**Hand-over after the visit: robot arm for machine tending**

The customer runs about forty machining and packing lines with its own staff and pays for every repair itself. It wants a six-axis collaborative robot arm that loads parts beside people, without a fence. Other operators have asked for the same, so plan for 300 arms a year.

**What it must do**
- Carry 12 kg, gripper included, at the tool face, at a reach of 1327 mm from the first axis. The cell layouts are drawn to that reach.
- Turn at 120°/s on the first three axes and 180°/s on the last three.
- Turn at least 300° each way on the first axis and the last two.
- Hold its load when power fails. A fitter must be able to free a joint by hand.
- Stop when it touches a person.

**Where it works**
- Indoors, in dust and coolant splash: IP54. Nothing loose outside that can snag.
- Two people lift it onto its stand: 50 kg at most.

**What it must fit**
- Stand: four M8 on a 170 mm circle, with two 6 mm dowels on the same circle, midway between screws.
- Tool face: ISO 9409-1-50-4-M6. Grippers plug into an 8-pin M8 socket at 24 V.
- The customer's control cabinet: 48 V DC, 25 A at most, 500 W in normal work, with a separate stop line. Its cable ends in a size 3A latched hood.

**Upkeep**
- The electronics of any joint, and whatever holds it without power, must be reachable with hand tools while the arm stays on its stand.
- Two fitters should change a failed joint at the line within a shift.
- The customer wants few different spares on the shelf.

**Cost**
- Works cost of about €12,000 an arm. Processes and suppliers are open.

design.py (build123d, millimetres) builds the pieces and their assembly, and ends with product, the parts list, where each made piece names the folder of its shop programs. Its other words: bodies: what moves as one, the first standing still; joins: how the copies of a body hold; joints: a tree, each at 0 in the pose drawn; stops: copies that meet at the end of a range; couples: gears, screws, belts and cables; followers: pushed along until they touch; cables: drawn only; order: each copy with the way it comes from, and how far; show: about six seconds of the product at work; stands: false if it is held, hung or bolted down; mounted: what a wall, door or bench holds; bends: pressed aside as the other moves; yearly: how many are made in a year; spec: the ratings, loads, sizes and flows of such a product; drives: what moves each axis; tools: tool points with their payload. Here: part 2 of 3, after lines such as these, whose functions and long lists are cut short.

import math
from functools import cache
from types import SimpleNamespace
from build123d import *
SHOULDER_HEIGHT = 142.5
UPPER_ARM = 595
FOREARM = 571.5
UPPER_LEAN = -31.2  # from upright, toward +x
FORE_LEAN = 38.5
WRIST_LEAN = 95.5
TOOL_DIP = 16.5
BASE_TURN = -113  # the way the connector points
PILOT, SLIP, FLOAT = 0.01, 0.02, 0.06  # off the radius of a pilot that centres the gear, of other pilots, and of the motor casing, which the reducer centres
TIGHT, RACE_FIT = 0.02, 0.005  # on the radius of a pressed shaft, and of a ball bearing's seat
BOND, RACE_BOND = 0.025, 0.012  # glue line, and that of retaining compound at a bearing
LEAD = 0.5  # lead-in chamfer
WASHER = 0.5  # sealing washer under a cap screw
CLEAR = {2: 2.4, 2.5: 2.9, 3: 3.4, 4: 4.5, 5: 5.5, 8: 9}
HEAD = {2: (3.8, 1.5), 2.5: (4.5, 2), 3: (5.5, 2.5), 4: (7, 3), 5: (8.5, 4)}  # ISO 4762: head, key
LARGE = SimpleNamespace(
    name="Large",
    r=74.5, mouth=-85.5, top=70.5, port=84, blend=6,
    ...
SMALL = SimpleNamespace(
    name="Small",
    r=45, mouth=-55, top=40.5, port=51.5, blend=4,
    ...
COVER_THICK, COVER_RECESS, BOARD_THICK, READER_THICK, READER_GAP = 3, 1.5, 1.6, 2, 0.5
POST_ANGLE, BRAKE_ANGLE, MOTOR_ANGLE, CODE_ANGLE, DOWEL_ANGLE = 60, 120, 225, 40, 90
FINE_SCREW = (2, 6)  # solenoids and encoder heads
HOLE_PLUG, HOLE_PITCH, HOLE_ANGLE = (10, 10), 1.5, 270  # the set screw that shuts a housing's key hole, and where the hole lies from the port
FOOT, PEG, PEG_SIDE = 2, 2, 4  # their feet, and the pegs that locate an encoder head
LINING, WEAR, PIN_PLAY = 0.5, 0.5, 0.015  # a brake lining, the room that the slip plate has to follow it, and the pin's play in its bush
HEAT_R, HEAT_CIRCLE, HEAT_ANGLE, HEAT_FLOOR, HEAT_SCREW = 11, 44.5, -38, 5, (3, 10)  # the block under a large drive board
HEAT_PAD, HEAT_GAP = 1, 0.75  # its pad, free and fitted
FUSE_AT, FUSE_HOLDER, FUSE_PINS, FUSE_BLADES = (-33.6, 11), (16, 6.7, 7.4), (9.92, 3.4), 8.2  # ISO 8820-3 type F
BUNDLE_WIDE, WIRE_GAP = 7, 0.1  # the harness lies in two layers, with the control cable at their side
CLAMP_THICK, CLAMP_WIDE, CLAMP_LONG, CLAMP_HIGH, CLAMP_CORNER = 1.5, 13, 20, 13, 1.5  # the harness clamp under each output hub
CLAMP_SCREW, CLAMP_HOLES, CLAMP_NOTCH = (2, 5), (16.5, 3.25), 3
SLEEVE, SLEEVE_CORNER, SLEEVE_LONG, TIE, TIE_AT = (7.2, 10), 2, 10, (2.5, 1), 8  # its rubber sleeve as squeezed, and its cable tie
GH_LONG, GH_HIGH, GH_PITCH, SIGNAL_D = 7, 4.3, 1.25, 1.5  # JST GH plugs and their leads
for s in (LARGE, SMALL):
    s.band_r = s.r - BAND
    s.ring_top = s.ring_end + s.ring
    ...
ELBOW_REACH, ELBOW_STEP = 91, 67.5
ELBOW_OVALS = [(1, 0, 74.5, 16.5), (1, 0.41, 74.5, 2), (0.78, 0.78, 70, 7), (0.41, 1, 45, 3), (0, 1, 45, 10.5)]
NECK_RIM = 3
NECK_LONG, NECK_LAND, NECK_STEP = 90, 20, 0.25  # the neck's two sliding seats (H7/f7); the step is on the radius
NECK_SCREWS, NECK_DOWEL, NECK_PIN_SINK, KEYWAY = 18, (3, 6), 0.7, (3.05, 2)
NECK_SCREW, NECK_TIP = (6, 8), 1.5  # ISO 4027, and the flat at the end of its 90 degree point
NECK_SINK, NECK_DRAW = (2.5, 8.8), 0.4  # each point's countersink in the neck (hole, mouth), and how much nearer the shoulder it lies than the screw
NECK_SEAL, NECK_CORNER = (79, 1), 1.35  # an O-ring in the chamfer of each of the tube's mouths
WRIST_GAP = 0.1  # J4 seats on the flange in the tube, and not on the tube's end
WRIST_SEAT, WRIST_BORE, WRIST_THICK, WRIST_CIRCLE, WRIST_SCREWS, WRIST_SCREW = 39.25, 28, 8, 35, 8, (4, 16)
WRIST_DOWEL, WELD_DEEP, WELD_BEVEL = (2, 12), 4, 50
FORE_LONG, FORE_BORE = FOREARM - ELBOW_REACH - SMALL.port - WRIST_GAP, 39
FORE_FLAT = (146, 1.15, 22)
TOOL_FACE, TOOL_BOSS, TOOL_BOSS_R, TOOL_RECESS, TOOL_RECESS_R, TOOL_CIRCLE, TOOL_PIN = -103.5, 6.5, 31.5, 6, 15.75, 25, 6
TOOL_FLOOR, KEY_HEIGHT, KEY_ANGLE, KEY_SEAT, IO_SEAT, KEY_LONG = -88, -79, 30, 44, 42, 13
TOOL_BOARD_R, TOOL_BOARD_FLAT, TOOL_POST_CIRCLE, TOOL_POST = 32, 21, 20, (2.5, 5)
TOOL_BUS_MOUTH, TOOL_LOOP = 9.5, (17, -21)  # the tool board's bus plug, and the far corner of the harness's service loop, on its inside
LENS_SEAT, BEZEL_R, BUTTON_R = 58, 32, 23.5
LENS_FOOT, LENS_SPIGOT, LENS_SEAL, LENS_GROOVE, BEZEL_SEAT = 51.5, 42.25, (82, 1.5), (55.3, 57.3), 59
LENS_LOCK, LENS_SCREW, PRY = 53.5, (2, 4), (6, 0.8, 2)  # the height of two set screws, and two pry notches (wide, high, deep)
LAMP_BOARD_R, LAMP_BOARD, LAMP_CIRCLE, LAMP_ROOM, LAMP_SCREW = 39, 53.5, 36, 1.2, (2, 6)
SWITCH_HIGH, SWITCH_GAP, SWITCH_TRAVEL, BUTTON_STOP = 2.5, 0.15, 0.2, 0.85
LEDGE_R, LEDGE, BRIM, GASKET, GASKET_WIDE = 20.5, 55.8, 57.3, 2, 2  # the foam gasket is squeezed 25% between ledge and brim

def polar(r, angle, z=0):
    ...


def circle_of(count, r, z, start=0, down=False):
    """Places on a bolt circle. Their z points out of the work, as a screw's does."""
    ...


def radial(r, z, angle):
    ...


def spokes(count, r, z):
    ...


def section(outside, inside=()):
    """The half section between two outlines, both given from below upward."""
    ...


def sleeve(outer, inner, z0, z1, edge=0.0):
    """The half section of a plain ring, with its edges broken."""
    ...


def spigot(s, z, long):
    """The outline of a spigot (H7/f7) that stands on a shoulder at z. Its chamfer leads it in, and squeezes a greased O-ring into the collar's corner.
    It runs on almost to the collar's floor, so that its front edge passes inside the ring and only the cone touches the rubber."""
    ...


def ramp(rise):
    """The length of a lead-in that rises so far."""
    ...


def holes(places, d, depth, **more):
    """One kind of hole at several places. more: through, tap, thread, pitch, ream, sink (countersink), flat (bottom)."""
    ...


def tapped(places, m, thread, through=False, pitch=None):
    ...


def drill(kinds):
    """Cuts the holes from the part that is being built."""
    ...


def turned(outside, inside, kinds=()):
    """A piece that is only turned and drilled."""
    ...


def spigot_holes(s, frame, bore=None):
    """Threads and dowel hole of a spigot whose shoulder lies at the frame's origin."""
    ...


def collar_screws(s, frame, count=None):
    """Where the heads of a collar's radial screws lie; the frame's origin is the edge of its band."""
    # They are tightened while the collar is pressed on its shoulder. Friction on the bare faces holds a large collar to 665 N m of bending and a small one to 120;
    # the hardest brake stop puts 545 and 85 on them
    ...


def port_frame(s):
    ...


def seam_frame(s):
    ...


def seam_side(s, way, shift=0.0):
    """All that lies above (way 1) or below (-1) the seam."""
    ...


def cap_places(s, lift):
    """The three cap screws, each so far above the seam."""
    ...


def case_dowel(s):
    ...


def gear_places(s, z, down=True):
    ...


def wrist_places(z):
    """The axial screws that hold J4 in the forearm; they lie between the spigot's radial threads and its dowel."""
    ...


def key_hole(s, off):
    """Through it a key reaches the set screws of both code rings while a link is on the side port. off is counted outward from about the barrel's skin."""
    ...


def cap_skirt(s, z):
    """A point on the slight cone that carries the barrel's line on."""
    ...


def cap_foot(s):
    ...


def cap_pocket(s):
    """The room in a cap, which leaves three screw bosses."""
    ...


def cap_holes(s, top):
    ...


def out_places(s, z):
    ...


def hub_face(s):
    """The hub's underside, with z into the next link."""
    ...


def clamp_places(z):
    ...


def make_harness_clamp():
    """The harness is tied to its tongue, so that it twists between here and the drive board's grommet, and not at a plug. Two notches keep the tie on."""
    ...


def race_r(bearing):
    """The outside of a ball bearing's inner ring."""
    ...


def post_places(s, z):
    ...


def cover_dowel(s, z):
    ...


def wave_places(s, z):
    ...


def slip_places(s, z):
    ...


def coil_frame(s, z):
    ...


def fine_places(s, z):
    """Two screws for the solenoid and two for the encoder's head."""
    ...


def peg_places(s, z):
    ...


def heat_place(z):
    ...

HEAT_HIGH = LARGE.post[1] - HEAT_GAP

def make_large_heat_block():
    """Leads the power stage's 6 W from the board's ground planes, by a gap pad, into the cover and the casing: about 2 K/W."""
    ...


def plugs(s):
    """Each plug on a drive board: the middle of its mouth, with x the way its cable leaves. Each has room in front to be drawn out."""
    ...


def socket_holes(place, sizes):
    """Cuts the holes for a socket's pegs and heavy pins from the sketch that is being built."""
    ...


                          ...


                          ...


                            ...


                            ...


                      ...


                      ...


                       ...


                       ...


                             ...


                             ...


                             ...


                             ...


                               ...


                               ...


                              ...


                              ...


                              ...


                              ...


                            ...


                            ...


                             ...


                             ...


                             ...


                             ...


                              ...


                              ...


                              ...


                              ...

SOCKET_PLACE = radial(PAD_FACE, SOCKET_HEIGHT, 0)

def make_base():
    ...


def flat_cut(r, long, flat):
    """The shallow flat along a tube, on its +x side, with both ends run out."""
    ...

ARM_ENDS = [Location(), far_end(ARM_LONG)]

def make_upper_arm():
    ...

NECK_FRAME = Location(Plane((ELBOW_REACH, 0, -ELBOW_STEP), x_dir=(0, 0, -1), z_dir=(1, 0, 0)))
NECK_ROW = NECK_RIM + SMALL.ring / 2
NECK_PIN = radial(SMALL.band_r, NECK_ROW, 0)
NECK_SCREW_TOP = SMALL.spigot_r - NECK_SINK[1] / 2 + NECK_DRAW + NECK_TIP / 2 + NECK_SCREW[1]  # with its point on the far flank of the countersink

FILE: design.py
def flowing(*runs):
    """A solid whose skin flows through runs of guide ovals, each (middle, half axis, half width along y)."""
    corners = [[(1, 0), (1, 1), (0, 1)], [(0, 1), (-1, 1), (-1, 0)], [(-1, 0), (-1, -1), (0, -1)], [(0, -1), (1, -1), (1, 0)]]
    weights = [1, math.sqrt(0.5), 1]
    net = lambda oval, corner: [oval[0] + oval[1] * u + Vector(0, oval[2] * v, 0) for u, v in corner]
    skin = [Face.make_bezier_surface([net(oval, corner) for oval in run], [weights] * len(run)) for run in runs for corner in corners]
    ends = [Face(Wire([Edge.make_bezier(*net(oval, corner), weights=weights) for corner in corners])) for oval in (runs[0][0], runs[-1][-1])]
    return Solid(Shell(skin + ends)).fix()


def elbow_ovals(hollow):
    ovals = []
    for cos, sin, wide, wall in ELBOW_OVALS:
        across = Vector(LARGE.r * cos, 0, SMALL.r * sin)
        ovals.append((Vector(ELBOW_REACH * (1 - cos), 0, -ELBOW_STEP * sin), across - across.normalized() * wall * hollow, wide - wall * hollow))
    return ovals


def elbow_skin():
    return flowing(elbow_ovals(False))


def elbow_room(past):
    """The cored way from the large spigot round to the neck."""
    bend = elbow_ovals(True)
    moved = lambda oval, by: (oval[0] + Vector(by), *oval[1:])
    return flowing([moved(bend[0], (0, 0, LARGE.spigot + past)), bend[0]], bend, [bend[-1], moved(bend[-1], (NECK_LONG + past, 0, 0))])


def neck(z):
    """The outline of the neck, from its shoulder at z. The far seat is the smaller, so that both enter together.
    They guide the tube onto the shoulder, and would carry it if the screws came loose."""
    root = SMALL.spigot_r - SMALL.spigot_play
    tip = root - NECK_STEP
    return [(root, z), (root, z + NECK_LAND), (tip, z + NECK_LAND + ramp(NECK_STEP)), (tip, z + NECK_LONG - ramp(LEAD)), (tip - LEAD, z + NECK_LONG)]


def keyway():
    """Leads the tube's dowel along the neck, from a flared mouth; x runs along the neck from its shoulder."""
    start, wide = NECK_ROW - 1, KEYWAY[0]
    with BuildSketch() as slot:
        SlotCenterPoint(((start + NECK_LONG) / 2, 0), (start, 0), wide)
        with Locations((NECK_LONG, 0)):
            Polygon((-ramp(1), -wide / 2), (0, -wide / 2 - 1), (2 * wide, -wide / 2 - 1), (2 * wide, wide / 2 + 1), (0, wide / 2 + 1), (-ramp(1), wide / 2), align=None)
    return slot.sketch


KEYWAY_FLOOR = Plane((ELBOW_REACH, 0, -ELBOW_STEP - SMALL.spigot_r + KEYWAY[1]), x_dir=(1, 0, 0), z_dir=(0, 0, -1))


def elbow_holes():
    sinks = [NECK_FRAME * place for place in spokes(NECK_SCREWS, SMALL.spigot_r, NECK_ROW - NECK_DRAW)]
    return spigot_holes(LARGE, Location()) + holes(sinks, NECK_SINK[0], SMALL.spigot_r - SMALL.spigot_bore + 1, through=True, sink=NECK_SINK[1])


def make_elbow():
    with BuildPart() as part:
        add(elbow_skin())
        revolve(section(spigot(LARGE, 0, LARGE.spigot), [(0, 0), (0, LARGE.spigot)]), Axis.Z)
        add(NECK_FRAME * turned(neck(0), [(0, 0), (0, NECK_LONG)]))
        add(elbow_room(1), mode=Mode.SUBTRACT)
        extrude(KEYWAY_FLOOR * keyway(), KEYWAY[1] + 1, dir=KEYWAY_FLOOR.z_dir, mode=Mode.SUBTRACT)
        drill(elbow_holes())
    return part.part


# The tube slides cold onto the greased neck. Under a band, its cone-point screws wedge it against the shoulder; with them out, it slides off by hand
# Tightened crosswise to 3 N m, each draws with 1.5 kN. These 27 kN keep the shoulder shut, without play, to 575 N m of bending; J3's peak puts 400 on it, the hardest brake stop 560
# At the wrist a flange is welded in, and J4 is dowelled and bolted to it from inside, with a long straight driver through the tube
FORE_OUTSIDE = [(SMALL.r - 0.3, 0), (SMALL.r, 0.3), (SMALL.r, NECK_RIM), (SMALL.band_r, NECK_RIM), (SMALL.band_r, NECK_RIM + SMALL.ring), (SMALL.r, NECK_RIM + SMALL.ring),
                (SMALL.r, FORE_LONG - 0.3), (SMALL.r - 0.3, FORE_LONG)]
FAR_SEAT = NECK_LONG - NECK_LAND - ramp(LEAD)
FORE_SOCKET = [(SMALL.spigot_r + NECK_CORNER, 0), (SMALL.spigot_r, NECK_CORNER), (SMALL.spigot_r, FAR_SEAT - ramp(NECK_STEP)), (SMALL.spigot_r - NECK_STEP, FAR_SEAT),
               (SMALL.spigot_r - NECK_STEP, NECK_LONG + 1), (FORE_BORE, NECK_LONG + 2)]
WRIST_FACE = FORE_LONG + WRIST_GAP - SMALL.spigot
WRIST_SOCKET = [(FORE_BORE, WRIST_FACE - WRIST_THICK), (WRIST_SEAT, WRIST_FACE - WRIST_THICK), (WRIST_SEAT, WRIST_FACE), (SMALL.spigot_r, WRIST_FACE),
                (SMALL.spigot_r, FORE_LONG - NECK_CORNER), (SMALL.spigot_r + NECK_CORNER, FORE_LONG)]
FORE_COLLAR = Pos(0, 0, NECK_RIM)


def forearm_holes():
    deep = SMALL.band_r - SMALL.spigot_r + 1
    return tapped(spokes(NECK_SCREWS, SMALL.band_r, NECK_ROW), NECK_SCREW[0], deep, through=True) + holes([NECK_PIN], NECK_DOWEL[0], deep, through=True, ream=True)


def wrist_flange_holes():
    # The dowel's hole is blind, so that the dowel is shut in
    face = lambda places: [p * Rot(180, 0, 0) for p in places]
    return (holes(face(wrist_places(0)), CLEAR[WRIST_SCREW[0]], WRIST_THICK, through=True)
            + holes(face([Pos(SMALL.dowel_circle, 0)]), WRIST_DOWEL[0] + 0.02, WRIST_DOWEL[1] - SMALL.dowel_in + 0.6, flat=True, ream=True))


# Its bevel and the tube's wall make a groove (ISO 9692-3), which is filled by TIG and faced flush, so that the whole depth stays. J4's reversing 70 N m give a stress range of 7 MPa in it
WRIST_RIM = WRIST_SEAT - 0.05
WRIST_OUTSIDE = [(WRIST_RIM - WELD_DEEP * math.tan(math.radians(WELD_BEVEL)), 0), (WRIST_RIM, WELD_DEEP), (WRIST_RIM, WRIST_THICK)]
WRIST_INSIDE = [(WRIST_BORE + LEAD, 0), (WRIST_BORE, LEAD), (WRIST_BORE, WRIST_THICK - LEAD), (WRIST_BORE + LEAD, WRIST_THICK)]


def make_wrist_flange():
    return turned(WRIST_OUTSIDE, WRIST_INSIDE, wrist_flange_holes())


def make_forearm():
    with BuildPart() as part:
        revolve(section(FORE_OUTSIDE, FORE_SOCKET + WRIST_SOCKET), Axis.Z)
        add(flat_cut(SMALL.r, FORE_LONG, FORE_FLAT), mode=Mode.SUBTRACT)
        drill(forearm_holes())
    return part.part


# ================================================================ tool flange and the J6 cap
TOOL_BODY = TOOL_FACE + TOOL_BOSS
TOOL_OUTSIDE = [(TOOL_BOSS_R - LEAD, TOOL_FACE), (TOOL_BOSS_R - SLIP / 2, TOOL_FACE + LEAD), (TOOL_BOSS_R - SLIP / 2, TOOL_BODY), (SMALL.r - 1, TOOL_BODY), (SMALL.r, TOOL_BODY + 1),
                (SMALL.r, SMALL.ring_end), *spigot(SMALL, SMALL.ring_end, SMALL.spigot)]
TOOL_PILOT = [(TOOL_RECESS_R + LEAD, TOOL_FACE), (TOOL_RECESS_R, TOOL_FACE + LEAD), (TOOL_RECESS_R, TOOL_FACE + TOOL_RECESS), (0, TOOL_FACE + TOOL_RECESS)]
TOOL_ROOM = [(0, TOOL_FLOOR), (SMALL.spigot_bore, TOOL_FLOOR), (SMALL.spigot_bore, SMALL.ring_end + SMALL.spigot)]
KEY_PLACES = [radial(KEY_SEAT, KEY_HEIGHT, a) for a in (KEY_ANGLE, -KEY_ANGLE)]
IO_PLACE = radial(IO_SEAT, KEY_HEIGHT, 0)
TOOL_POSTS = [Pos(polar(TOOL_POST_CIRCLE, angle, TOOL_FLOOR)) for angle in (75, 135, 225, 285)]
TOOL_BOARD = TOOL_FLOOR + TOOL_POST[1]


def tool_face_holes():
    return tapped(circle_of(4, TOOL_CIRCLE, TOOL_FACE, down=True), 6, 9) + holes(circle_of(1, TOOL_CIRCLE, TOOL_FACE, -45, down=True), TOOL_PIN, 7, ream=True)


def tool_floor_holes():
    return tapped(TOOL_POSTS, TOOL_POST[0], 2 * TOOL_POST[0] + 1)


def tool_side_holes():
    sunk = lambda places, d, seat: holes([p * Pos(0, 0, SMALL.r - seat) for p in places], d, SMALL.r - seat, flat=True)
    fine = lambda places, m, seat: tapped(places, m, seat - SMALL.spigot_bore + 1, through=True, pitch=0.75)
    return sunk(KEY_PLACES, 16, KEY_SEAT) + sunk([IO_PLACE], 13, IO_SEAT) + fine(KEY_PLACES, 12, KEY_SEAT) + fine([IO_PLACE], 10, IO_SEAT)


def make_tool_flange():
    return turned(TOOL_OUTSIDE, TOOL_PILOT + TOOL_ROOM, tool_face_holes() + tool_floor_holes() + tool_side_holes() + spigot_holes(SMALL, Pos(0, 0, SMALL.ring_end)))


TOOL_PLUGS = {"bore": Pos(-TOOL_BUS_MOUTH, 0), "bore control": plugs(SMALL)["bore control"], "io": Pos(10.5, 0), "free": Rot(0, 0, KEY_ANGLE) * Pos(20, 0), "point": Rot(0, 0, -KEY_ANGLE) * Pos(20, 0)}


def make_tool_board():
    with BuildPart() as part:
        with BuildSketch():
            Circle(TOOL_BOARD_R)
            with Locations((TOOL_BOARD_FLAT, 0)):
                Rectangle(TOOL_BOARD_R, 2 * TOOL_BOARD_R, align=(Align.MIN, Align.CENTER), mode=Mode.SUBTRACT)
            with Locations([Pos(0, 0, -TOOL_FLOOR) * post for post in TOOL_POSTS]):
                Circle(TOOL_POST[0] / 2 + 0.1, mode=Mode.SUBTRACT)
            socket_holes(TOOL_PLUGS["bore"], SMALL.bus_holes)
        extrude(amount=BOARD_THICK)
    return part.part


BUTTON_CAP_OUTSIDE = [cap_skirt(SMALL, cap_foot(SMALL)), cap_skirt(SMALL, LENS_SEAT)]
BUTTON_CAP_INSIDE = [(30, cap_foot(SMALL)), (30, LENS_FOOT), (LENS_SPIGOT, LENS_FOOT), (LENS_SPIGOT, LENS_SEAT - 1), (LENS_SPIGOT + LEAD, LENS_SEAT)]


PRY_CIRCLE = SMALL.cap_r - PRY[2] + PRY[0] / 2


def lock_places(r):
    return [radial(r, LENS_LOCK, angle) for angle in (0, 180)]


def lock_threads():
    outer = cap_skirt(SMALL, LENS_LOCK)[0]
    return tapped(lock_places(outer), LENS_SCREW[0], outer - LENS_SPIGOT + LEAD, through=True)


def make_button_cap():
    with BuildPart() as part:
        revolve(section(BUTTON_CAP_OUTSIDE, BUTTON_CAP_INSIDE), Axis.Z)
        extrude(Pos(0, 0, LENS_FOOT) * cap_pocket(SMALL), LENS_FOOT - cap_foot(SMALL), dir=(0, 0, -1), mode=Mode.SUBTRACT)
        add(seam_side(SMALL, -1), mode=Mode.SUBTRACT)
        with BuildSketch(Plane.XY.offset(LENS_SEAT)):
            with PolarLocations(PRY_CIRCLE, 2):
                Circle(PRY[0] / 2)
        extrude(amount=-PRY[1], mode=Mode.SUBTRACT)
        drill(cap_holes(SMALL, LENS_FOOT) + lock_threads())
    return part.part


# The light ring has room to grow in the cap, and a greased O-ring. The tips of two set screws lock it; with them out, it is prised off at the notches to reach the cap's screws
LENS_PLUG = LENS_SPIGOT - 0.15
LENS_OUTSIDE = [(LENS_PLUG - 0.3, LENS_FOOT + 0.3), (LENS_PLUG, LENS_FOOT + 0.7), (LENS_PLUG, LENS_GROOVE[0]), *[(LENS_SEAL[0] / 2, z) for z in LENS_GROOVE], (LENS_PLUG, LENS_GROOVE[1]),
                (LENS_PLUG, LENS_SEAT), (SMALL.cap_r, LENS_SEAT), (SMALL.cap_r, SMALL.crown, 2.5), (BEZEL_R + 2, SMALL.crown)]
LENS_INSIDE = [(LAMP_BOARD_R + LEAD, LENS_FOOT + 0.3), (LAMP_BOARD_R + LEAD, LAMP_BOARD), (32.5, LAMP_BOARD), (32.5, LAMP_BOARD + LAMP_ROOM), (LEDGE_R, LAMP_BOARD + LAMP_ROOM), (LEDGE_R, LEDGE),
               (BUTTON_R + 2.5, LEDGE), (BUTTON_R + 2.5, BEZEL_SEAT), (BEZEL_R, BEZEL_SEAT), (BEZEL_R, SMALL.crown)]


def lamp_places(z):
    return circle_of(3, LAMP_CIRCLE, z, POST_ANGLE, down=True)


def lens_holes():
    return tapped(lamp_places(LAMP_BOARD), LAMP_SCREW[0], LAMP_SCREW[1] - BOARD_THICK + 0.6) + holes(lock_places(LENS_PLUG), LENS_SCREW[0] + 0.1, 1.3)


def make_light_ring():
    return turned(LENS_OUTSIDE, LENS_INSIDE, lens_holes())


BEZEL_OUTSIDE = [(BEZEL_R - BOND, BEZEL_SEAT), (BEZEL_R - BOND, SMALL.crown), (BEZEL_R - 3.5, SMALL.crown + 1.5)]
BEZEL_INSIDE = [(BUTTON_R + 0.2, BEZEL_SEAT), (BUTTON_R + 0.2, SMALL.crown + 1), (BUTTON_R + 0.7, SMALL.crown + 1.5)]
BUTTON_FOOT, BUTTON_CORE = LAMP_BOARD + SWITCH_HIGH + SWITCH_GAP, BUTTON_R - 1.5
# A hard push lands the button's core on the light ring's ledge, and spares the switch and its board. Pressed at the rim, its middle sinks 0.45 before it lands; the switch clicks at 0.35
BUTTON_OUTSIDE = [(3, BUTTON_FOOT), (3, LEDGE + BUTTON_STOP), (BUTTON_CORE, LEDGE + BUTTON_STOP), (BUTTON_CORE, BRIM), (BUTTON_R + 2, BRIM), (BUTTON_R + 2, BEZEL_SEAT), (BUTTON_R, BEZEL_SEAT),
                  (BUTTON_R, SMALL.crown + 0.7), (BUTTON_R - LEAD, SMALL.crown + 1.2)]


def make_button_gasket():
    """Seals the button and returns it with about 4 N: closed-cell EPDM sponge, ASTM D1056 2A0. It is drawn at its free thickness."""
    with BuildPart() as part:
        with BuildSketch():
            Circle(BUTTON_CORE + 0.3 + GASKET_WIDE)
            Circle(BUTTON_CORE + 0.3, mode=Mode.SUBTRACT)
        extrude(amount=GASKET)
    return part.part


def make_bezel():
    return turned(BEZEL_OUTSIDE, BEZEL_INSIDE)


def make_pause_button():
    return turned(BUTTON_OUTSIDE, [(0, BUTTON_FOOT), (0, BUTTON_OUTSIDE[-1][1])])


def make_light_board():
    with BuildPart() as part:
        with BuildSketch():
            Circle(LAMP_BOARD_R)
            with PolarLocations(SMALL.cap_circle, 3):
                Circle(4, mode=Mode.SUBTRACT)
            with PolarLocations(LAMP_CIRCLE, 3, POST_ANGLE):
                Circle(LAMP_SCREW[0] / 2 + 0.1, mode=Mode.SUBTRACT)
        extrude(amount=BOARD_THICK)
    return part.part


# ================================================================ bought parts
# Every screw and standoff in metal goes in with thread locker, which also seals the radial screws and the key holes
def make_cap_screw(m, long):
    """ISO 4762"""
    head, key = HEAD[m]
    with BuildPart() as part:
        revolve(section([(0.38 * m, -long), (m / 2, 0.12 * m - long), (m / 2, 0), (head / 2, 0), (head / 2, 0.9 * m), (head / 2 - 0.1 * m, m)], [(0, -long), (0, m)]), Axis.Z)
        with BuildSketch(Plane.XY.offset(m)):
            RegularPolygon(key / 2, 6, major_radius=False)
        extrude(amount=-0.55 * m, mode=Mode.SUBTRACT)
    return part.part


def make_sunk_screw(m, long):
    """ISO 10642"""
    head, key = 1.12 * m, {3: 2, 4: 2.5}[m]
    with BuildPart() as part:
        revolve(section([(0.4 * m, -long), (m / 2, 0.1 * m - long), (m / 2, m / 2 - head), (head, 0)], [(0, -long), (0, 0)]), Axis.Z)
        with BuildSketch():
            RegularPolygon(key / 2, 6, major_radius=False)
        extrude(amount=-0.44 * m, mode=Mode.SUBTRACT)
    return part.part


def make_set_screw(m, long):
    """ISO 4026"""
    with BuildPart() as part:
        revolve(section([(0.38 * m, -long), (m / 2, 0.12 * m - long), (m / 2, 0)], [(0, -long), (0, 0)]), Axis.Z)
        with BuildSketch():
            RegularPolygon(m / 4 if m > 2 else 0.225 * m, 6, major_radius=False)
        extrude(amount=-max(1.2, 0.4 * m), mode=Mode.SUBTRACT)
    return part.part


def make_neck_screw():
    """ISO 4027"""
    m, long = NECK_SCREW
    with BuildPart() as part:
        revolve(section([(NECK_TIP / 2, -long), (m / 2, (m - NECK_TIP) / 2 - long), (m / 2, -LEAD), (m / 2 - LEAD, 0)], [(0, -long), (0, 0)]), Axis.Z)
        with BuildSketch():
            RegularPolygon(m / 4, 6, major_radius=False)
        extrude(amount=-3.5, mode=Mode.SUBTRACT)
    return part.part


def make_dowel(d, long):
    return turned([(0.4 * d, 0), (d / 2, d / 10), (d / 2, long - d / 10), (0.4 * d, long)], [(0, 0), (0, long)])


def make_standoff(m, high):
    with BuildPart() as part:
        with BuildSketch():
            RegularPolygon({2.5: 4.5, 3: 5.5}[m] / 2, 6, major_radius=False)
        extrude(amount=high)
        Cylinder(m / 2, post_stud(high), align=(Align.CENTER, Align.CENTER, Align.MAX))
        with Locations((0, 0, high)):
            Cylinder(m / 2, post_thread(high), align=(Align.CENTER, Align.CENTER, Align.MAX), mode=Mode.SUBTRACT)
    return part.part


def post_stud(high):
    return 8 if high > TOOL_POST[1] else 5


def post_thread(high):
    return min(high - 0.7, 7)


def make_o_ring(bore, cord):
    with BuildPart() as part:
        Torus((bore + cord) / 2, cord / 2)
    return part.part


def ring(outer, inner, z0, z1, edge=0.0):
    with BuildPart() as part:
        revolve(sleeve(outer, inner, z0, z1, edge), Axis.Z)
    return part.part


def make_inner_ring(bearing):
    return ring(race_r(bearing), bearing[0] / 2, 0, bearing[2], 0.3)


def make_outer_ring(bearing):
    return ring(bearing[1] / 2, race_r(bearing) + 0.2, 0, bearing[2], 0.3)

def make_lip_seal(seal):
    """Its open side is down, toward the grease. The lip is drawn into the shaft, the rubber jacket into its seat."""
    shaft, outer, wide = seal[0] / 2, seal[1] / 2 + 0.1, seal[2]
    return turned([(outer - 0.3, 0), (outer, 0.3), (outer, wide - 0.3), (outer - 0.3, wide)],
                  [(outer - 1, 0), (outer - 1, wide - 1), (shaft + 1.2, wide - 1), (shaft + 1, 0.5), (shaft + 0.3, 0.5), (shaft - 0.15, 1.1), (shaft + 0.4, wide)])


def make_pin_bush(s):
    """DIN 179 A"""
    return ring(s.bush[0] / 2 + RACE_FIT, s.pin_d / 2 + PIN_PLAY, s.guide, s.deck, 0.2)


def make_lead_bush(s):
    """Keeps the motor's lead off the brake cover's edges."""
    grip, bore = s.lead_d / 2 + 0.6, s.lead_d / 2 + 0.05
    return turned([(grip - 0.2, s.guide), (grip, s.guide + LEAD), (grip, s.deck), (grip + 0.75, s.deck), (grip + 0.75, s.deck + 1)], [(bore, s.guide), (bore, s.deck + 1)])


def make_wave_spring(s):
    return ring(s.rear_bearing[1] / 2 - 0.25, s.rear_bearing[1] / 2 - 2, -0.04, s.spring)


def make_slip_spring(s):
    outer, inner, high = s.slip_spring
    return ring(outer / 2, inner / 2, -0.04, high + 0.04)


def make_brake_lining(s):
    return ring(s.disc_r, s.star_bore, 0, LINING)


def make_heat_pad():
    """It is drawn at its free thickness."""
    return ring(HEAT_R - LEAD, 0, 0, HEAT_PAD)


def fuse_blades(z, thick):
    with BuildSketch(Plane.XY.offset(z)) as blades:
        with GridLocations(FUSE_BLADES, 0, 2, 1):
            Rectangle(2.8, thick)
    return blades.sketch


def make_fuse_holder():
    with BuildPart() as part:
        Box(*FUSE_HOLDER, align=(Align.CENTER, Align.CENTER, Align.MIN))
        extrude(fuse_blades(FUSE_HOLDER[2], 0.75), -6.5, mode=Mode.SUBTRACT)
    return part.part


def make_fuse():
    with BuildPart() as part:
        Box(11, 3.8, 8.8, align=(Align.CENTER, Align.CENTER, Align.MIN))
        extrude(fuse_blades(0, 0.8), -6)
    return part.part


def make_cap_washer(s):
    m = s.cap_screw[0]
    return ring(HEAD[m][0] / 2, m / 2 + 0.1, 0, WASHER)


def make_harness_grommet(s, harness):
    """For a board of size s. The slit in its floor fits the harness's bundle and keeps it from turning, so that it twists in the tube and not at the plug."""
    waist, lip, top, foot = s.board_hole + 0.15, s.board_hole + 0.6, BOARD_THICK + 0.7, -2.5
    with BuildPart() as part:
        revolve(section([(s.board_hole - 1, foot), (lip, 0), (waist, 0), (waist, BOARD_THICK), (lip, BOARD_THICK), (lip, top)],
                        [(0, foot), (0, foot + 1.2), (BUNDLE_WIDE / 2 + 1, foot + 1.2), (BUNDLE_WIDE / 2 + 3, top)]), Axis.Z)
        with BuildSketch():
            RectangleRounded(*harness.bundle, harness.wire_d / 2)
        extrude(amount=foot, mode=Mode.SUBTRACT)
    return part.part


def make_harness_sleeve(s):
    """It is drawn as the tie squeezes it onto the bundle."""
    with BuildPart() as part:
        with BuildSketch(Plane.XY.offset(TIE_AT)):
            RectangleRounded(*SLEEVE, SLEEVE_CORNER)
            RectangleRounded(*s.bundle, s.wire_d / 2, mode=Mode.SUBTRACT)
        extrude(amount=SLEEVE_LONG / 2, both=True)
    return part.part


def make_harness_tie():
    """Drawn tight round sleeve and tongue, with its tail cut off."""
    (wide, thick), loop = TIE, (SLEEVE[0] + CLAMP_THICK, SLEEVE[1])
    with BuildPart() as part:
        with BuildSketch(Plane.XY.offset(TIE_AT)):
            with Locations((CLAMP_THICK / 2, 0)):
                RectangleRounded(loop[0] + 2 * thick, loop[1] + 2 * thick, SLEEVE_CORNER + thick)
                RectangleRounded(*loop, SLEEVE_CORNER, mode=Mode.SUBTRACT)
        extrude(amount=wide / 2, both=True)
        with Locations((SLEEVE[0] / 2 + CLAMP_THICK, 0, TIE_AT)):
            Box(3.5, 4.5, 4.5, align=(Align.MIN, Align.CENTER, Align.CENTER))
    return part.part


def roller_track(s, r):
    """The vee in which the crossed rollers run."""
    middle, half = (s.race + s.hat) / 2 - 1, (s.hat - s.race) / 6
    return [(r, middle - half), (r + half, middle), (r, middle + half)]


def hat_under(s):
    return s.hat - s.brim


def make_bearing_outer_ring(s):
    r = s.spline_r + 0.1
    return turned([(s.gear_r - LEAD, s.race), (s.gear_r - SLIP, s.race + LEAD), (s.gear_r - SLIP, hat_under(s))], [(r, s.race), *roller_track(s, r), (r, hat_under(s))],
                  holes(gear_places(s, s.race), CLEAR[s.gear_screw[0]], s.hat - s.race, through=True))


def make_bearing_inner_ring(s):
    top = hat_under(s) - LEAD
    return turned([(s.spline_r, s.race), *roller_track(s, s.spline_r), (s.spline_r, top)], [(s.cam_r + 3, s.race), (s.cam_r + 3, top)])


def make_flexspline(s):
    cup, wall = s.cam_r + 0.05, s.pilot / 4
    return turned([(cup + wall, s.cam), (cup + wall, hat_under(s)), (s.gear_r - SLIP, hat_under(s)), (s.gear_r - SLIP, s.hat - 0.3), (s.gear_r - 0.3, s.hat)],
                  [(cup, s.cam), (cup, hat_under(s) + wall), (s.spline_r, hat_under(s) + wall), (s.spline_r, s.hat)],
                  holes(gear_places(s, hat_under(s)), CLEAR[s.gear_screw[0]], s.hat - hat_under(s), through=True))


def spline_threads(s):
    m, long = s.out_screw
    return tapped(out_places(s, s.gear), m, s.ring_top + long - s.gear + 1.5)


def make_circular_spline(s):
    teeth, floor = s.cam_r + 0.1 + s.pilot / 4, s.gear + s.pilot + 0.3
    return turned([(s.spline_r - 0.3, s.gear), (s.spline_r, s.gear + 0.3), (s.spline_r, s.race)], [(s.pilot_r + 0.3, s.gear), (s.pilot_r, s.gear + 0.3), (s.pilot_r, floor), (teeth, floor), (teeth, s.race)], spline_threads(s))


def make_wave_generator(s):
    bore = s.front_seal[0] / 2
    return turned([(s.cam_r, s.cam), (s.cam_r, s.coupling)], [(s.flange_r, s.cam), (s.flange_r, s.web), (bore, s.web), (bore, s.coupling - 0.3), (bore + 0.3, s.coupling)],
                  holes(wave_places(s, s.web), CLEAR[s.wave_screw[0]], s.coupling - s.web, through=True))


def make_stator(s):
    low, high = s.stack
    inner, outer = s.air_r + 1.5, s.stator_r - 2.5
    with BuildPart() as part:
        revolve(sleeve(s.stator_r - BOND, s.air_r, low, high, 0.3), Axis.Z)
        with BuildSketch(Plane.XY.offset(low - s.winding)):
            with PolarLocations(0, s.slots, MOTOR_ANGLE):
                Polygon(polar(inner, -150 / s.slots), polar(outer, -160 / s.slots), polar(outer, 160 / s.slots), polar(inner, 150 / s.slots), align=None)
        extrude(amount=high - low + 2 * s.winding)
    return part.part


def make_rotor(s):
    low, high = s.stack
    foot, r = s.front_at + s.front_bearing[2], s.air_r - 0.5
    with BuildPart() as part:
        revolve(section([(race_r(s.front_bearing), foot), (race_r(s.front_bearing), low), (r, low), (r, high)], [(s.rotor_bore + 0.3, foot), (s.rotor_bore, foot + 0.3), (s.rotor_bore, high)]), Axis.Z)
        with BuildSketch(Plane.XY.offset(low)):
            with PolarLocations(r, s.poles):
                Rectangle(4, 1.2)
        extrude(amount=high - low, mode=Mode.SUBTRACT)
    return part.part


def make_solenoid(s):
    """Its own spring drives the plunger down; current holds it up, as drawn."""
    bore, collar = s.pin_d / 2 + 0.15, s.coil / 2
    with BuildPart() as part:
        with BuildSketch():
            SlotCenterToCenter(2 * s.coil_feet, 5, rotation=90)
            with Locations((0, s.coil_feet), (0, -s.coil_feet)):
                Circle(CLEAR[FINE_SCREW[0]] / 2, mode=Mode.SUBTRACT)
        extrude(amount=FOOT)
        Cylinder(s.coil_r, s.coil, align=(Align.CENTER, Align.CENTER, Align.MIN))
        revolve(section([(bore, 0), (bore, collar - s.stroke), (bore + 1, collar - s.stroke), (bore + 1, collar + 3), (bore, collar + 3), (bore, s.coil)], [(0, 0), (0, s.coil)]), Axis.Z, mode=Mode.SUBTRACT)
    return part.part


def make_brake_pin(s):
    """The solenoid's plunger, with a knob that two fingers get under, to free the joint by hand."""
    r, collar, knob = s.pin_d / 2, s.coil / 2, s.coil + s.stroke + s.knob_room
    tip, top = s.star_top + 0.6 - s.deck, knob + s.knob[1]
    return turned([(r - 0.3, tip), (r, tip + 0.3), (r, collar), (r + 1, collar), (r + 1, collar + 3), (r, collar + 3), (r, knob), (s.knob[0] / 2, knob), (s.knob[0] / 2, top)], [(0, tip), (0, top)])


def make_encoder_head(s):
    with BuildPart() as part:
        with BuildSketch(Plane.XY.offset(s.reader)):
            Circle(s.code_r + 1)
            Rectangle(2 * s.code_r + 5, 6)
            with PolarLocations(s.code_r + 2, 1, CODE_ANGLE):
                Rectangle(6, 6)
            Circle(race_r(s.tube_bearing) + LEAD, mode=Mode.SUBTRACT)
        extrude(amount=READER_THICK)
        with Locations((0, 0, s.deck)):
            with PolarLocations(s.code_r + 1, 2):
                Box(1.5, 6, s.reader - s.deck, align=(Align.MIN, Align.CENTER, Align.MIN))
                Box(s.foot_circle - s.code_r + 1.5, 2 * PEG_SIDE + 3, FOOT, align=(Align.MIN, Align.CENTER, Align.MIN))
        with Locations(peg_places(s, s.deck)):
            Cylinder(PEG / 2 - PILOT, 1.5 * PEG, align=(Align.CENTER, Align.CENTER, Align.MAX))
        drill(holes(circle_of(2, s.foot_circle, s.deck + FOOT), CLEAR[FINE_SCREW[0]], FOOT, through=True))
    return part.part


def code_seats(s):
    """Each code ring is clamped by a set screw, reached through the side port, or through the key hole once a link is on: the radius of its seat, and the screw's height."""
    return {"motor": (s.code_bore - PILOT, s.code + s.code_thick / 2), "output": (s.tube_bearing[0] / 2 + RACE_FIT, s.tube_end - s.code_thick / 2)}


def code_thread(s, which):
    seat, z = code_seats(s)[which]
    return tapped([radial(s.code_r, z, 0)], s.code_screws[which][0], s.code_r - seat + 0.3, through=True)


def make_motor_code_ring(s):
    return turned([(s.code_r, s.code), (s.code_r, s.code_top)], [(s.code_bore + 0.3, s.code), (s.code_bore, s.code + 0.3), (s.code_bore, s.code_top)], code_thread(s, "motor"))


def make_output_code_ring(s):
    hub, bore, disc = race_r(s.tube_bearing), code_seats(s)["output"][0] + PILOT, s.tube_end - s.code_thick
    return turned([(hub, s.code_top), (hub, disc), (s.code_r, disc), (s.code_r, s.tube_end)], [(bore + 0.3, s.code_top), (bore, s.code_top + 0.3), (bore, s.tube_end)], code_thread(s, "output"))


def gh(ways):
    return (GH_LONG, 3.25 + GH_PITCH * ways, GH_HIGH)


def make_plug(long, wide, high):
    """A board socket with its keyed and latched plug in it; the cable leaves at the origin, toward +x."""
    with BuildPart() as part:
        with Locations((-0.35 * long, 0, 0)):
            Box(0.65 * long, wide, high, align=(Align.MAX, Align.CENTER, Align.MIN))
        with Locations((0, 0, high / 2)):
            Box(0.4 * long, wide - 1.4, 0.75 * high, align=(Align.MAX, Align.CENTER, Align.CENTER))
        with Locations((-0.1 * long, 0, 0.8 * high)):
            Box(0.45 * long, wide / 3, 0.2 * high + 0.7, align=(Align.MAX, Align.CENTER, Align.MIN))
    return part.part


SHELL, SHELL_LONG, NUT, NUT_THICK, STUB = 24, 28, 31, 5, 12  # size 3A housing


def make_base_connector():
    with BuildPart() as part:
        with BuildSketch():
            RegularPolygon(NUT / 2, 6, major_radius=False, rotation=90)
        extrude(amount=NUT_THICK)
        Cylinder(10, STUB, align=(Align.CENTER, Align.CENTER, Align.MAX))
        with BuildSketch(Plane.XY.offset(NUT_THICK)):
            RectangleRounded(SHELL, SHELL, 2.5)
        extrude(amount=SHELL_LONG - NUT_THICK)
        with BuildSketch(Plane.XY.offset(SHELL_LONG)):
            RectangleRounded(SHELL - 3, SHELL - 3, 1.2)
        extrude(amount=-16, mode=Mode.SUBTRACT)
        with BuildSketch(Plane.XY.offset(SHELL_LONG - 16)):
            with GridLocations(9, 9, 2, 2):
                Circle(1.2)
            Circle(1.2)
        extrude(amount=9)
        with Locations((0, 0, SHELL_LONG - 14)):
            with Locations((SHELL / 2 + 2, 0), (-SHELL / 2 - 2, 0)):
                Cylinder(2, 4, rotation=(0, 90, 0))
    return part.part


def make_connector_latch():
    """The stirrup that locks the cable's hood, with its thumb tab."""
    inside, pivot = SHELL / 2 + 1.5, SHELL_LONG - 14
    with BuildPart() as part:
        with BuildSketch(Plane.YZ):
            Polygon((5, pivot - 4), (-6, pivot - 4), (-20, pivot + 10), (-20, pivot + 18), (-14, pivot + 18), (-6, pivot + 12), (-1, pivot + 24), (4, pivot + 24), (5, pivot + 12), align=None)
            with Locations((0, pivot)):
                Circle(2, mode=Mode.SUBTRACT)
        extrude(amount=inside + 1.2, both=True)
        with Locations((0, -18.8, 0)):
            Box(2 * inside, 2 * SHELL, 2 * SHELL_LONG, align=(Align.CENTER, Align.MIN, Align.MIN), mode=Mode.SUBTRACT)
        with Locations((0, -19, pivot + 17.4)):
            Box(15, 11, 1.2, align=(Align.CENTER, Align.MAX, Align.CENTER))
    return part.part


def make_flange_button():
    return turned([(6, -KEY_LONG), (6, 0), (7, 0), (7, 1.2), (6, 2), (4.4, 2), (4.4, 1.5), (4, 1.5), (4, 2.4), (3.5, 2.8)], [(0, -KEY_LONG), (0, 2.8)])


def make_tool_socket():
    return turned([(5, -KEY_LONG), (5, 0), (6, 0), (6, 2), (5.5, 2.5)], [(0, -KEY_LONG), (0, 1.5), (2.7, 1.5), (2.7, -4), (4, -4), (4, 2.5)])


def make_pause_switch():
    with BuildPart() as part:
        Box(4.2, 3.2, SWITCH_HIGH - 0.8, align=(Align.CENTER, Align.CENTER, Align.MIN))
        with Locations((0, 0, 1 - SWITCH_TRAVEL)):
            Cylinder(1.15, SWITCH_HIGH, align=(Align.CENTER, Align.CENTER, Align.MIN), mode=Mode.SUBTRACT)
    return part.part


def make_switch_stem():
    """The switch's own dome returns it."""
    return ring(1.1, 0, 1, SWITCH_HIGH, 0.1)


# ================================================================ where the modules stand
def frame(origin, z, x):
    return Location(Plane(origin, x_dir=x, z_dir=z))


def lean(angle):
    return Vector(math.sin(math.radians(angle)), 0, math.cos(math.radians(angle)))


UP, SIDE = Vector(0, 0, 1), Vector(0, 1, 0)
UPPER_WAY, FORE_WAY, WRIST_WAY = lean(UPPER_LEAN), lean(FORE_LEAN), lean(WRIST_LEAN)
TOOL_WAY = -SIDE.rotate(Axis((0, 0, 0), WRIST_WAY), TOOL_DIP)
AT_1 = UP * SHOULDER_HEIGHT
AT_2 = AT_1 + SIDE * (LARGE.port - LARGE.ring_end)
AT_3 = AT_2 + UPPER_WAY * UPPER_ARM
AT_4 = AT_3 + SIDE * (LARGE.ring_end - ELBOW_STEP) + FORE_WAY * FOREARM
AT_5 = AT_4 + SIDE * (SMALL.port - SMALL.ring_end)
AT_6 = AT_5 + WRIST_WAY * (SMALL.port - SMALL.ring_end)


def module(n, s, at, z, port, mate, shell, output):
    """port: the way its side port points; mate: the way the dowel of its output hub lies; shell, output: the links that carry them."""
    return SimpleNamespace(n=n, k=(n - 1) % 3, s=s, at=at, axis=z, shell=shell, output=output, tube=output, rotor=f"J{n} rotor", pin=f"J{n} brake pin", frame=frame(at, z, port), out=frame(at, z, mate))


MODULES = J1, J2, J3, J4, J5, J6 = [
    module(1, LARGE, AT_1, UP, SIDE, polar(1, BASE_TURN), "shoulder", "base"),
    module(2, LARGE, AT_2, SIDE, UPPER_WAY, UP, "upper arm", "shoulder"),
    module(3, LARGE, AT_3, SIDE, -UPPER_WAY, FORE_WAY, "upper arm", "forearm"),
    module(4, SMALL, AT_4, -SIDE, -FORE_WAY, -WRIST_WAY, "forearm", "wrist 1"),
    module(5, SMALL, AT_5, -WRIST_WAY, -SIDE, -TOOL_WAY, "wrist 1", "wrist 2"),
    module(6, SMALL, AT_6, -TOOL_WAY, -WRIST_WAY, -WRIST_WAY, "wrist 2", "flange")]
BIG, WRIST = MODULES[:3], MODULES[3:]
BASE = Rot(0, 0, BASE_TURN)
ARM = J2.frame * port_frame(LARGE)
ELBOW = J3.out * Pos(0, 0, LARGE.ring_end)
FORE = ELBOW * NECK_FRAME
LAMP_UNDER = LAMP_BOARD - BOARD_THICK
LAMP_SOCKET = Pos(12, -24) * Rot(0, 0, 180)
LAMP_PLUG = Pos(0, 0, LAMP_UNDER) * LAMP_SOCKET * Rot(180, 0, 0)
WRIST_PORT = J4.frame * port_frame(SMALL)
FUSE_PLACE = Pos(*FUSE_AT, LARGE.board_top + FUSE_HOLDER[2])


def seats(s):
    """For each kind of piece in a module: what carries it, and its places in the module's frame."""
    here, lift = [Location()], lambda z: [Pos(0, 0, z)]
    socket = lambda *names: [Pos(0, 0, s.board_top) * plugs(s)[name] for name in names]
    tube_bearing = lift(s.code_top - s.tube_bearing[2])
    clamp = {which: [radial(seat + s.code_screws[which][1], z, 0)] for which, (seat, z) in code_seats(s).items()}
    large_only = {"heat block": [heat_place(s.deck)], "heat screw": [heat_place(s.deck + HEAT_FLOOR)], "heat pad": [heat_place(s.deck + HEAT_HIGH)], "fuse holder": [Pos(*FUSE_AT, s.board_top)]}
    return {
        "shell": {"housing": here, "port ring": [port_frame(s)], "casing dowel": [case_dowel(s) * Pos(0, 0, -s.dowel_in)], "motor casing": here, "stator": here, "wave spring": lift(s.rear_top),
                  "front plate": here, "shaft seal": lift(s.front_at - s.front_seal[2] - 0.3), "front bearing outer": lift(s.front_at), "rear bearing outer": lift(s.rear_at),
                  "flexspline": here, "output bearing outer": here, "reducer screw": gear_places(s, s.race),
                  "seam seal": [Pos(0, 0, s.mouth + s.mouth_deep + LEAD + s.seal_wide) * Rot(180, 0, 0)],
                  "cover dowel": cover_dowel(s, s.cover - s.dowel_in), "brake cover": here, "pin bush": [coil_frame(s, 0)], "lead bush": [Pos(polar(s.lead_circle, MOTOR_ANGLE))],
                  "solenoid": [coil_frame(s, s.deck)], "encoder head": here, "foot screw": fine_places(s, s.deck + FOOT), "key hole plug": [key_hole(s, -1)],
                  "standoff": post_places(s, s.deck), "drive board": lift(s.board), "harness grommet": lift(s.board), "board screw": post_places(s, s.board_top),
                  "bus plug": socket("bore", "port"), "control plug": socket("bore control", "port control"),
                  "motor plug": socket("motor"), "brake plug": socket("brake"), "encoder plug": socket("encoder"),
                  "cap seal": [seam_frame(s) * Pos(0, 0, -s.seal_groove[1] / 2)], "cap washer": cap_places(s, s.cap_boss), "cap screw": cap_places(s, s.cap_boss + WASHER),
                  **(large_only if s is LARGE else {})},
        "rotor": {"motor shaft": here, "rotor": here, "front bearing inner": lift(s.front_at), "rear bearing inner": lift(s.rear_at), "tube seal": lift(s.web + LEAD),
                  "wave generator": here, "wave screw": wave_places(s, s.web), "brake hub": here, "brake star": lift(s.star), "brake lining": lift(s.star - LINING) + lift(s.star_top),
                  "slip plate": lift(s.slip_seat) + lift(s.spring_top), "slip spring": lift(s.spring_seat), "slip screw": slip_places(s, s.spring_top + s.slip_thick),
                  "motor code ring": here, "motor code screw": clamp["motor"], "tube bearing outer": tube_bearing},
        "output": {"output bearing inner": here, "circular spline": here, "output hub": here, "hub screw": out_places(s, s.ring_top)},
        "tube": {"cable tube": here, "tube bearing inner": tube_bearing, "output code ring": here, "output code screw": clamp["output"]},
        "pin": {"brake pin": [coil_frame(s, s.deck)]}}


for s in (LARGE, SMALL):
    s.seats = {kind: (carrier, places) for carrier, kinds in seats(s).items() for kind, places in kinds.items()}
    s.seam_seal = (2 * s.spline_r, 2 * s.gear_r, s.seal_wide)  # behind the seam's gap; its lip runs on the reducer's hardened output ring
    s.board_screw = (s.post[0], 6)
TOOL_BOARD_SCREW = (TOOL_POST[0], 5)


def fitted(modules, kind, piece):
    carrier, places = modules[0].s.seats[kind]
    return [(j.out if carrier == "output" else j.frame) * place * piece for j in modules for place in places]


def under_hubs(modules, piece, places=(Location(),)):
    return [j.out * hub_face(j.s) * place * piece for j in modules for place in places]


def collar(s, k, place, link, over, on, count=None, dowel=True):
    """A collar that sits over a spigot: radial screws, a dowel, and a band over the screws."""
    return SimpleNamespace(s=s, k=k, place=place, link=link, over=over, on=on, count=count or s.ring_screws, dowel=dowel)


def hub_collar(j, on):
    return collar(j.s, j.k, j.out * Pos(0, 0, j.s.ring_end), j.output, f"{j.s.name} output hub-{j.k + 1}", on)


BIG_COLLARS = [hub_collar(J1, "Base-1"), hub_collar(J2, "Large housing-1"), hub_collar(J3, "Elbow-1"),
               collar(LARGE, 3, ARM * ARM_ENDS[0], "upper arm", "Upper arm-1", "Large housing-2"), collar(LARGE, 4, ARM * ARM_ENDS[1], "upper arm", "Upper arm-1", "Large housing-3")]
SMALL_COLLARS = [hub_collar(J4, "Small housing-2"), hub_collar(J5, "Small housing-3"), hub_collar(J6, "Tool flange-1"),
                 collar(SMALL, 3, FORE * FORE_COLLAR, "forearm", "Forearm-1", "Elbow-1", NECK_SCREWS, False)]


def ring_screws(collars, piece):
    return [place * piece for c in collars for place in collar_screws(c.s, c.place, c.count)]


def bands(collars, gaps, piece):
    """Each is turned so that its gap is little seen."""
    return [c.place * Pos(0, 0, c.s.ring / 2 - 0.1) * Rot(0, 0, gap) * piece for c, gap in zip(collars, gaps)]


def link_seals(collars, piece):
    return [c.place * Pos(0, 0, c.s.ring - 0.41 * c.s.link_seal[1]) * piece for c in collars]


def link_dowels(collars, piece):
    return [c.place * Pos(c.s.dowel_circle, 0, c.s.spigot - c.s.dowel_in) * piece for c in collars if c.dowel]


if __name__ == "__main__":
    L, S = LARGE, SMALL
    fine_screw, key_plug, lamp_plug = make_cap_screw(*FINE_SCREW), make_plug(*gh(2)), make_plug(*gh(4))
    large_cap, small_cap, lamp_screw = make_large_cap(), make_small_cap(), make_cap_screw(*LAMP_SCREW)
    flange_button, tool_post, tool_screw = make_flange_button(), make_standoff(*TOOL_POST), make_cap_screw(*TOOL_BOARD_SCREW)
    control_plug, fuse, neck_seal = make_plug(*gh(3)), make_fuse(), make_o_ring(*NECK_SEAL)
    wrist_screw, lens_screw = make_cap_screw(*WRIST_SCREW), make_set_screw(*LENS_SCREW)
    neck_screw, hole_plug = make_neck_screw(), make_set_screw(*HOLE_PLUG)
    on_tool_board = J6.out * Pos(0, 0, TOOL_BOARD + BOARD_THICK)
    assembly = Compound(children=[
        BASE * make_base(),  # Base-1
        BASE * SOCKET_PLACE * make_base_connector(),  # Base connector-1
        BASE * SOCKET_PLACE * make_connector_latch(),  # Connector latch-1
        ARM * make_upper_arm(),  # Upper arm-1
        ELBOW * make_elbow(),  # Elbow-1
        FORE * make_forearm(),  # Forearm-1
        FORE * NECK_PIN * Pos(0, 0, -NECK_PIN_SINK - NECK_DOWEL[1]) * make_dowel(*NECK_DOWEL),  # Neck dowel-1
        *[FORE * place * neck_screw for place in spokes(NECK_SCREWS, NECK_SCREW_TOP, NECK_ROW)],  # Neck screw
        WRIST_PORT * Pos(0, 0, S.spigot) * make_wrist_flange(),  # Wrist flange-1
        WRIST_PORT * Pos(S.dowel_circle, 0, S.spigot - S.dowel_in) * make_dowel(*WRIST_DOWEL),  # Wrist dowel-1
        *[WRIST_PORT * place * wrist_screw for place in wrist_places(S.spigot + WRIST_THICK)],  # Wrist screw
        *fitted(BIG, "housing", make_large_housing()),  # Large housing
        *fitted(BIG, "port ring", make_large_port_ring()),  # Large port ring
        *fitted(BIG, "casing dowel", make_dowel(*L.dowel)),  # Large casing dowel
        *fitted(BIG, "motor casing", make_large_motor_casing()),  # Large motor casing
        *fitted(BIG, "stator", make_stator(L)),  # Large stator
        *fitted(BIG, "wave spring", make_wave_spring(L)),  # Large wave spring
        *fitted(BIG, "front plate", make_large_front_plate()),  # Large front plate
        *fitted(BIG, "shaft seal", make_lip_seal(L.front_seal)),  # Large shaft seal
        *fitted(BIG, "front bearing outer", make_outer_ring(L.front_bearing)),  # Large front bearing outer
        *fitted(BIG, "front bearing inner", make_inner_ring(L.front_bearing)),  # Large front bearing inner
        *fitted(BIG, "motor shaft", make_large_motor_shaft()),  # Large motor shaft
        *fitted(BIG, "tube seal", make_lip_seal(L.tube_seal)),  # Large tube seal
        *fitted(BIG, "rotor", make_rotor(L)),  # Large rotor
        *fitted(BIG, "rear bearing outer", make_outer_ring(L.rear_bearing)),  # Large rear bearing outer
        *fitted(BIG, "rear bearing inner", make_inner_ring(L.rear_bearing)),  # Large rear bearing inner
        *fitted(BIG, "flexspline", make_flexspline(L)),  # Large flexspline
        *fitted(BIG, "circular spline", make_circular_spline(L)),  # Large circular spline
        *fitted(BIG, "wave generator", make_wave_generator(L)),  # Large wave generator
        *fitted(BIG, "output bearing outer", make_bearing_outer_ring(L)),  # Large output bearing outer
        *fitted(BIG, "output bearing inner", make_bearing_inner_ring(L)),  # Large output bearing inner
        *fitted(BIG, "reducer screw", make_cap_screw(*L.gear_screw)),  # Large reducer screw
        *fitted(BIG, "wave screw", make_cap_screw(*L.wave_screw)),  # Large wave screw
        *fitted(BIG, "output hub", make_large_output_hub()),  # Large output hub
        *fitted(BIG, "cable tube", make_large_cable_tube()),  # Large cable tube
        *fitted(BIG, "seam seal", make_lip_seal(L.seam_seal)),  # Large seam seal
        *fitted(BIG, "hub screw", make_cap_screw(*L.out_screw)),  # Large hub screw
        *fitted(BIG, "brake hub", make_large_brake_hub()),  # Large brake hub
        *fitted(BIG, "brake star", make_large_brake_star()),  # Large brake star
        *fitted(BIG, "brake lining", make_brake_lining(L)),  # Large brake lining
        *fitted(BIG, "slip spring", make_slip_spring(L)),  # Large slip spring
        *fitted(BIG, "slip plate", make_large_slip_plate()),  # Large slip plate
        *fitted(BIG, "slip screw", make_cap_screw(*L.slip_screw)),  # Large slip screw
        *fitted(BIG, "brake cover", make_large_brake_cover()),  # Large brake cover
        *fitted(BIG, "cover dowel", make_dowel(*L.cover_dowel)),  # Large cover dowel
        *fitted(BIG, "pin bush", make_pin_bush(L)),  # Large pin bush
        *fitted(BIG, "lead bush", make_lead_bush(L)),  # Large lead bush
        *fitted(BIG, "heat block", make_large_heat_block()),  # Large heat block
        *fitted(BIG, "heat screw", make_cap_screw(*HEAT_SCREW)),  # Large heat screw
        *fitted(BIG, "heat pad", make_heat_pad()),  # Large heat pad
        *fitted(BIG, "standoff", make_standoff(*L.post)),  # Large standoff
        *fitted(BIG, "tube bearing outer", make_outer_ring(L.tube_bearing)),  # Large tube bearing outer
        *fitted(BIG, "tube bearing inner", make_inner_ring(L.tube_bearing)),  # Large tube bearing inner
        *fitted(BIG, "motor code ring", make_motor_code_ring(L)),  # Large motor code ring
        *fitted(BIG, "encoder head", make_encoder_head(L)),  # Large encoder head
        *fitted(BIG, "output code ring", make_output_code_ring(L)),  # Large output code ring
        *fitted(BIG, "motor code screw", make_set_screw(*L.code_screws["motor"])),  # Large motor code screw
        *fitted(BIG, "output code screw", make_set_screw(*L.code_screws["output"])),  # Large output code screw
        *fitted(BIG, "solenoid", make_solenoid(L)),  # Large solenoid
        *fitted(BIG, "brake pin", make_brake_pin(L)),  # Large brake pin
        *fitted(BIG, "foot screw", fine_screw),  # Large foot screw
        *fitted(BIG, "key hole plug", hole_plug),  # Large key hole plug
        *fitted(BIG, "drive board", make_large_drive_board()),  # Large drive board
        *fitted(BIG[:2], "harness grommet", make_harness_grommet(L, L)),  # Large harness grommet
        *fitted([J3], "harness grommet", make_harness_grommet(L, S)),  # Elbow harness grommet
        *fitted(BIG, "board screw", make_cap_screw(*L.board_screw)),  # Large board screw
        *fitted(BIG, "bus plug", make_plug(*L.bus_plug)),  # Large bus plug
        *fitted(BIG, "control plug", control_plug),  # Large control plug
        *fitted(BIG, "fuse holder", make_fuse_holder()),  # Large fuse holder
        *[j.frame * FUSE_PLACE * fuse for j in (J1, J2)],  # Bus fuse
        J3.frame * FUSE_PLACE * fuse,  # Wrist fuse-1
        *fitted(BIG, "motor plug", make_plug(*L.motor_plug)),  # Large motor plug
        *fitted(BIG, "brake plug", key_plug),  # Large brake plug
        *fitted(BIG, "encoder plug", make_plug(*gh(6))),  # Large encoder plug
        *fitted(BIG, "cap seal", make_o_ring(*L.cap_seal)),  # Large cap seal
        *fitted(BIG, "cap washer", make_cap_washer(L)),  # Large cap washer
        *fitted(BIG, "cap screw", make_cap_screw(*L.cap_screw)),  # Large cap screw
        *link_dowels(BIG_COLLARS, make_dowel(*L.dowel)),  # Large link dowel
        *link_seals(BIG_COLLARS, make_o_ring(*L.link_seal)),  # Large link seal
        *ring_screws(BIG_COLLARS, make_sunk_screw(*L.ring_screw)),  # Large ring screw
        *bands(BIG_COLLARS, (200, 180, 180, 90, 270), make_large_band()),  # Large band
        *fitted(WRIST, "housing", make_small_housing()),  # Small housing
        *fitted(WRIST, "port ring", make_small_port_ring()),  # Small port ring
        *fitted(WRIST, "casing dowel", make_dowel(*S.dowel)),  # Small casing dowel
        *fitted(WRIST, "motor casing", make_small_motor_casing()),  # Small motor casing
        *fitted(WRIST, "stator", make_stator(S)),  # Small stator
        *fitted(WRIST, "wave spring", make_wave_spring(S)),  # Small wave spring
        *fitted(WRIST, "front plate", make_small_front_plate()),  # Small front plate
        *fitted(WRIST, "shaft seal", make_lip_seal(S.front_seal)),  # Small shaft seal
        *fitted(WRIST, "front bearing outer", make_outer_ring(S.front_bearing)),  # Small front bearing outer
        *fitted(WRIST, "front bearing inner", make_inner_ring(S.front_bearing)),  # Small front bearing inner
        *fitted(WRIST, "motor shaft", make_small_motor_shaft()),  # Small motor shaft
        *fitted(WRIST, "tube seal", make_lip_seal(S.tube_seal)),  # Small tube seal
        *fitted(WRIST, "rotor", make_rotor(S)),  # Small rotor
        *fitted(WRIST, "rear bearing outer", make_outer_ring(S.rear_bearing)),  # Small rear bearing outer
        *fitted(WRIST, "rear bearing inner", make_inner_ring(S.rear_bearing)),  # Small rear bearing inner
        *fitted(WRIST, "flexspline", make_flexspline(S)),  # Small flexspline
        *fitted(WRIST, "circular spline", make_circular_spline(S)),  # Small circular spline
        *fitted(WRIST, "wave generator", make_wave_generator(S)),  # Small wave generator
        *fitted(WRIST, "output bearing outer", make_bearing_outer_ring(S)),  # Small output bearing outer
        *fitted(WRIST, "output bearing inner", make_bearing_inner_ring(S)),  # Small output bearing inner
        *fitted(WRIST, "reducer screw", make_cap_screw(*S.gear_screw)),  # Small reducer screw
        *fitted(WRIST, "wave screw", make_cap_screw(*S.wave_screw)),  # Small wave screw
        *fitted(WRIST, "output hub", make_small_output_hub()),  # Small output hub
        *fitted(WRIST, "cable tube", make_small_cable_tube()),  # Small cable tube
        *fitted(WRIST, "seam seal", make_lip_seal(S.seam_seal)),  # Small seam seal
        *fitted(WRIST, "hub screw", make_cap_screw(*S.out_screw)),  # Small hub screw
        *fitted(WRIST, "brake hub", make_small_brake_hub()),  # Small brake hub
        *fitted(WRIST, "brake star", make_small_brake_star()),  # Small brake star
        *fitted(WRIST, "brake lining", make_brake_lining(S)),  # Small brake lining
        *fitted(WRIST, "slip spring", make_slip_spring(S)),  # Small slip spring
        *fitted(WRIST, "slip plate", make_small_slip_plate()),  # Small slip plate
        *fitted(WRIST, "slip screw", make_cap_screw(*S.slip_screw)),  # Small slip screw
        *fitted(WRIST, "brake cover", make_small_brake_cover()),  # Small brake cover
        *fitted(WRIST, "cover dowel", make_dowel(*S.cover_dowel)),  # Small cover dowel
        *fitted(WRIST, "pin bush", make_pin_bush(S)),  # Small pin bush
        *fitted(WRIST, "lead bush", make_lead_bush(S)),  # Small lead bush
        *fitted(WRIST, "standoff", make_standoff(*S.post)),  # Small standoff
        *fitted(WRIST, "tube bearing outer", make_outer_ring(S.tube_bearing)),  # Small tube bearing outer
        *fitted(WRIST, "tube bearing inner", make_inner_ring(S.tube_bearing)),  # Small tube bearing inner
        *fitted(WRIST, "motor code ring", make_motor_code_ring(S)),  # Small motor code ring
        *fitted(WRIST, "encoder head", make_encoder_head(S)),  # Small encoder head
        *fitted(WRIST, "output code ring", make_output_code_ring(S)),  # Small output code ring
        *fitted(WRIST, "motor code screw", make_set_screw(*S.code_screws["motor"])),  # Small motor code screw
        *fitted(WRIST, "output code screw", make_set_screw(*S.code_screws["output"])),  # Small output code screw
        *fitted(WRIST, "solenoid", make_solenoid(S)),  # Small solenoid
        *fitted(WRIST, "brake pin", make_brake_pin(S)),  # Small brake pin
        *fitted(WRIST, "foot screw", fine_screw),  # Small foot screw
        *fitted(WRIST, "key hole plug", hole_plug),  # Small key hole plug
        *fitted(WRIST, "drive board", make_small_drive_board()),  # Small drive board
        *fitted(WRIST, "harness grommet", make_harness_grommet(S, S)),  # Small harness grommet
        *fitted(WRIST, "board screw", make_cap_screw(*S.board_screw)),  # Small board screw

        *fitted(WRIST, "bus plug", make_plug(*S.bus_plug)),  # Small bus plug
        *fitted(WRIST, "control plug", control_plug),  # Small control plug
        *fitted(WRIST, "motor plug", make_plug(*S.motor_plug)),  # Small motor plug
        *fitted(WRIST, "brake plug", key_plug),  # Small brake plug
        *fitted(WRIST, "encoder plug", make_plug(*gh(6))),  # Small encoder plug
        *fitted(WRIST, "cap seal", make_o_ring(*S.cap_seal)),  # Small cap seal
        *fitted(WRIST, "cap washer", make_cap_washer(S)),  # Small cap washer
        *fitted(WRIST, "cap screw", make_cap_screw(*S.cap_screw)),  # Small cap screw
        *link_dowels(SMALL_COLLARS, make_dowel(*S.dowel)),  # Small link dowel
        *link_seals(SMALL_COLLARS[:3], make_o_ring(*S.link_seal)),  # Small link seal
        *[end * Pos(0, 0, NECK_SEAL[1] * 0.41) * neck_seal for end in (FORE, WRIST_PORT)],  # Neck seal
        *ring_screws(SMALL_COLLARS[:3], make_sunk_screw(*S.ring_screw)),  # Small ring screw
        *bands(SMALL_COLLARS, (180, 90, 180, 90), make_small_band()),  # Small band
        *under_hubs(MODULES, make_harness_clamp()),  # Harness clamp
        *under_hubs(MODULES, make_cap_screw(*CLAMP_SCREW), clamp_places(CLAMP_THICK)),  # Harness clamp screw
        *under_hubs(MODULES[:2], make_harness_sleeve(L)),  # Arm harness sleeve
        *under_hubs(MODULES[2:], make_harness_sleeve(S)),  # Wrist harness sleeve
        *under_hubs(MODULES, make_harness_tie()),  # Harness tie
        *[j.frame * large_cap for j in BIG],  # Large cap
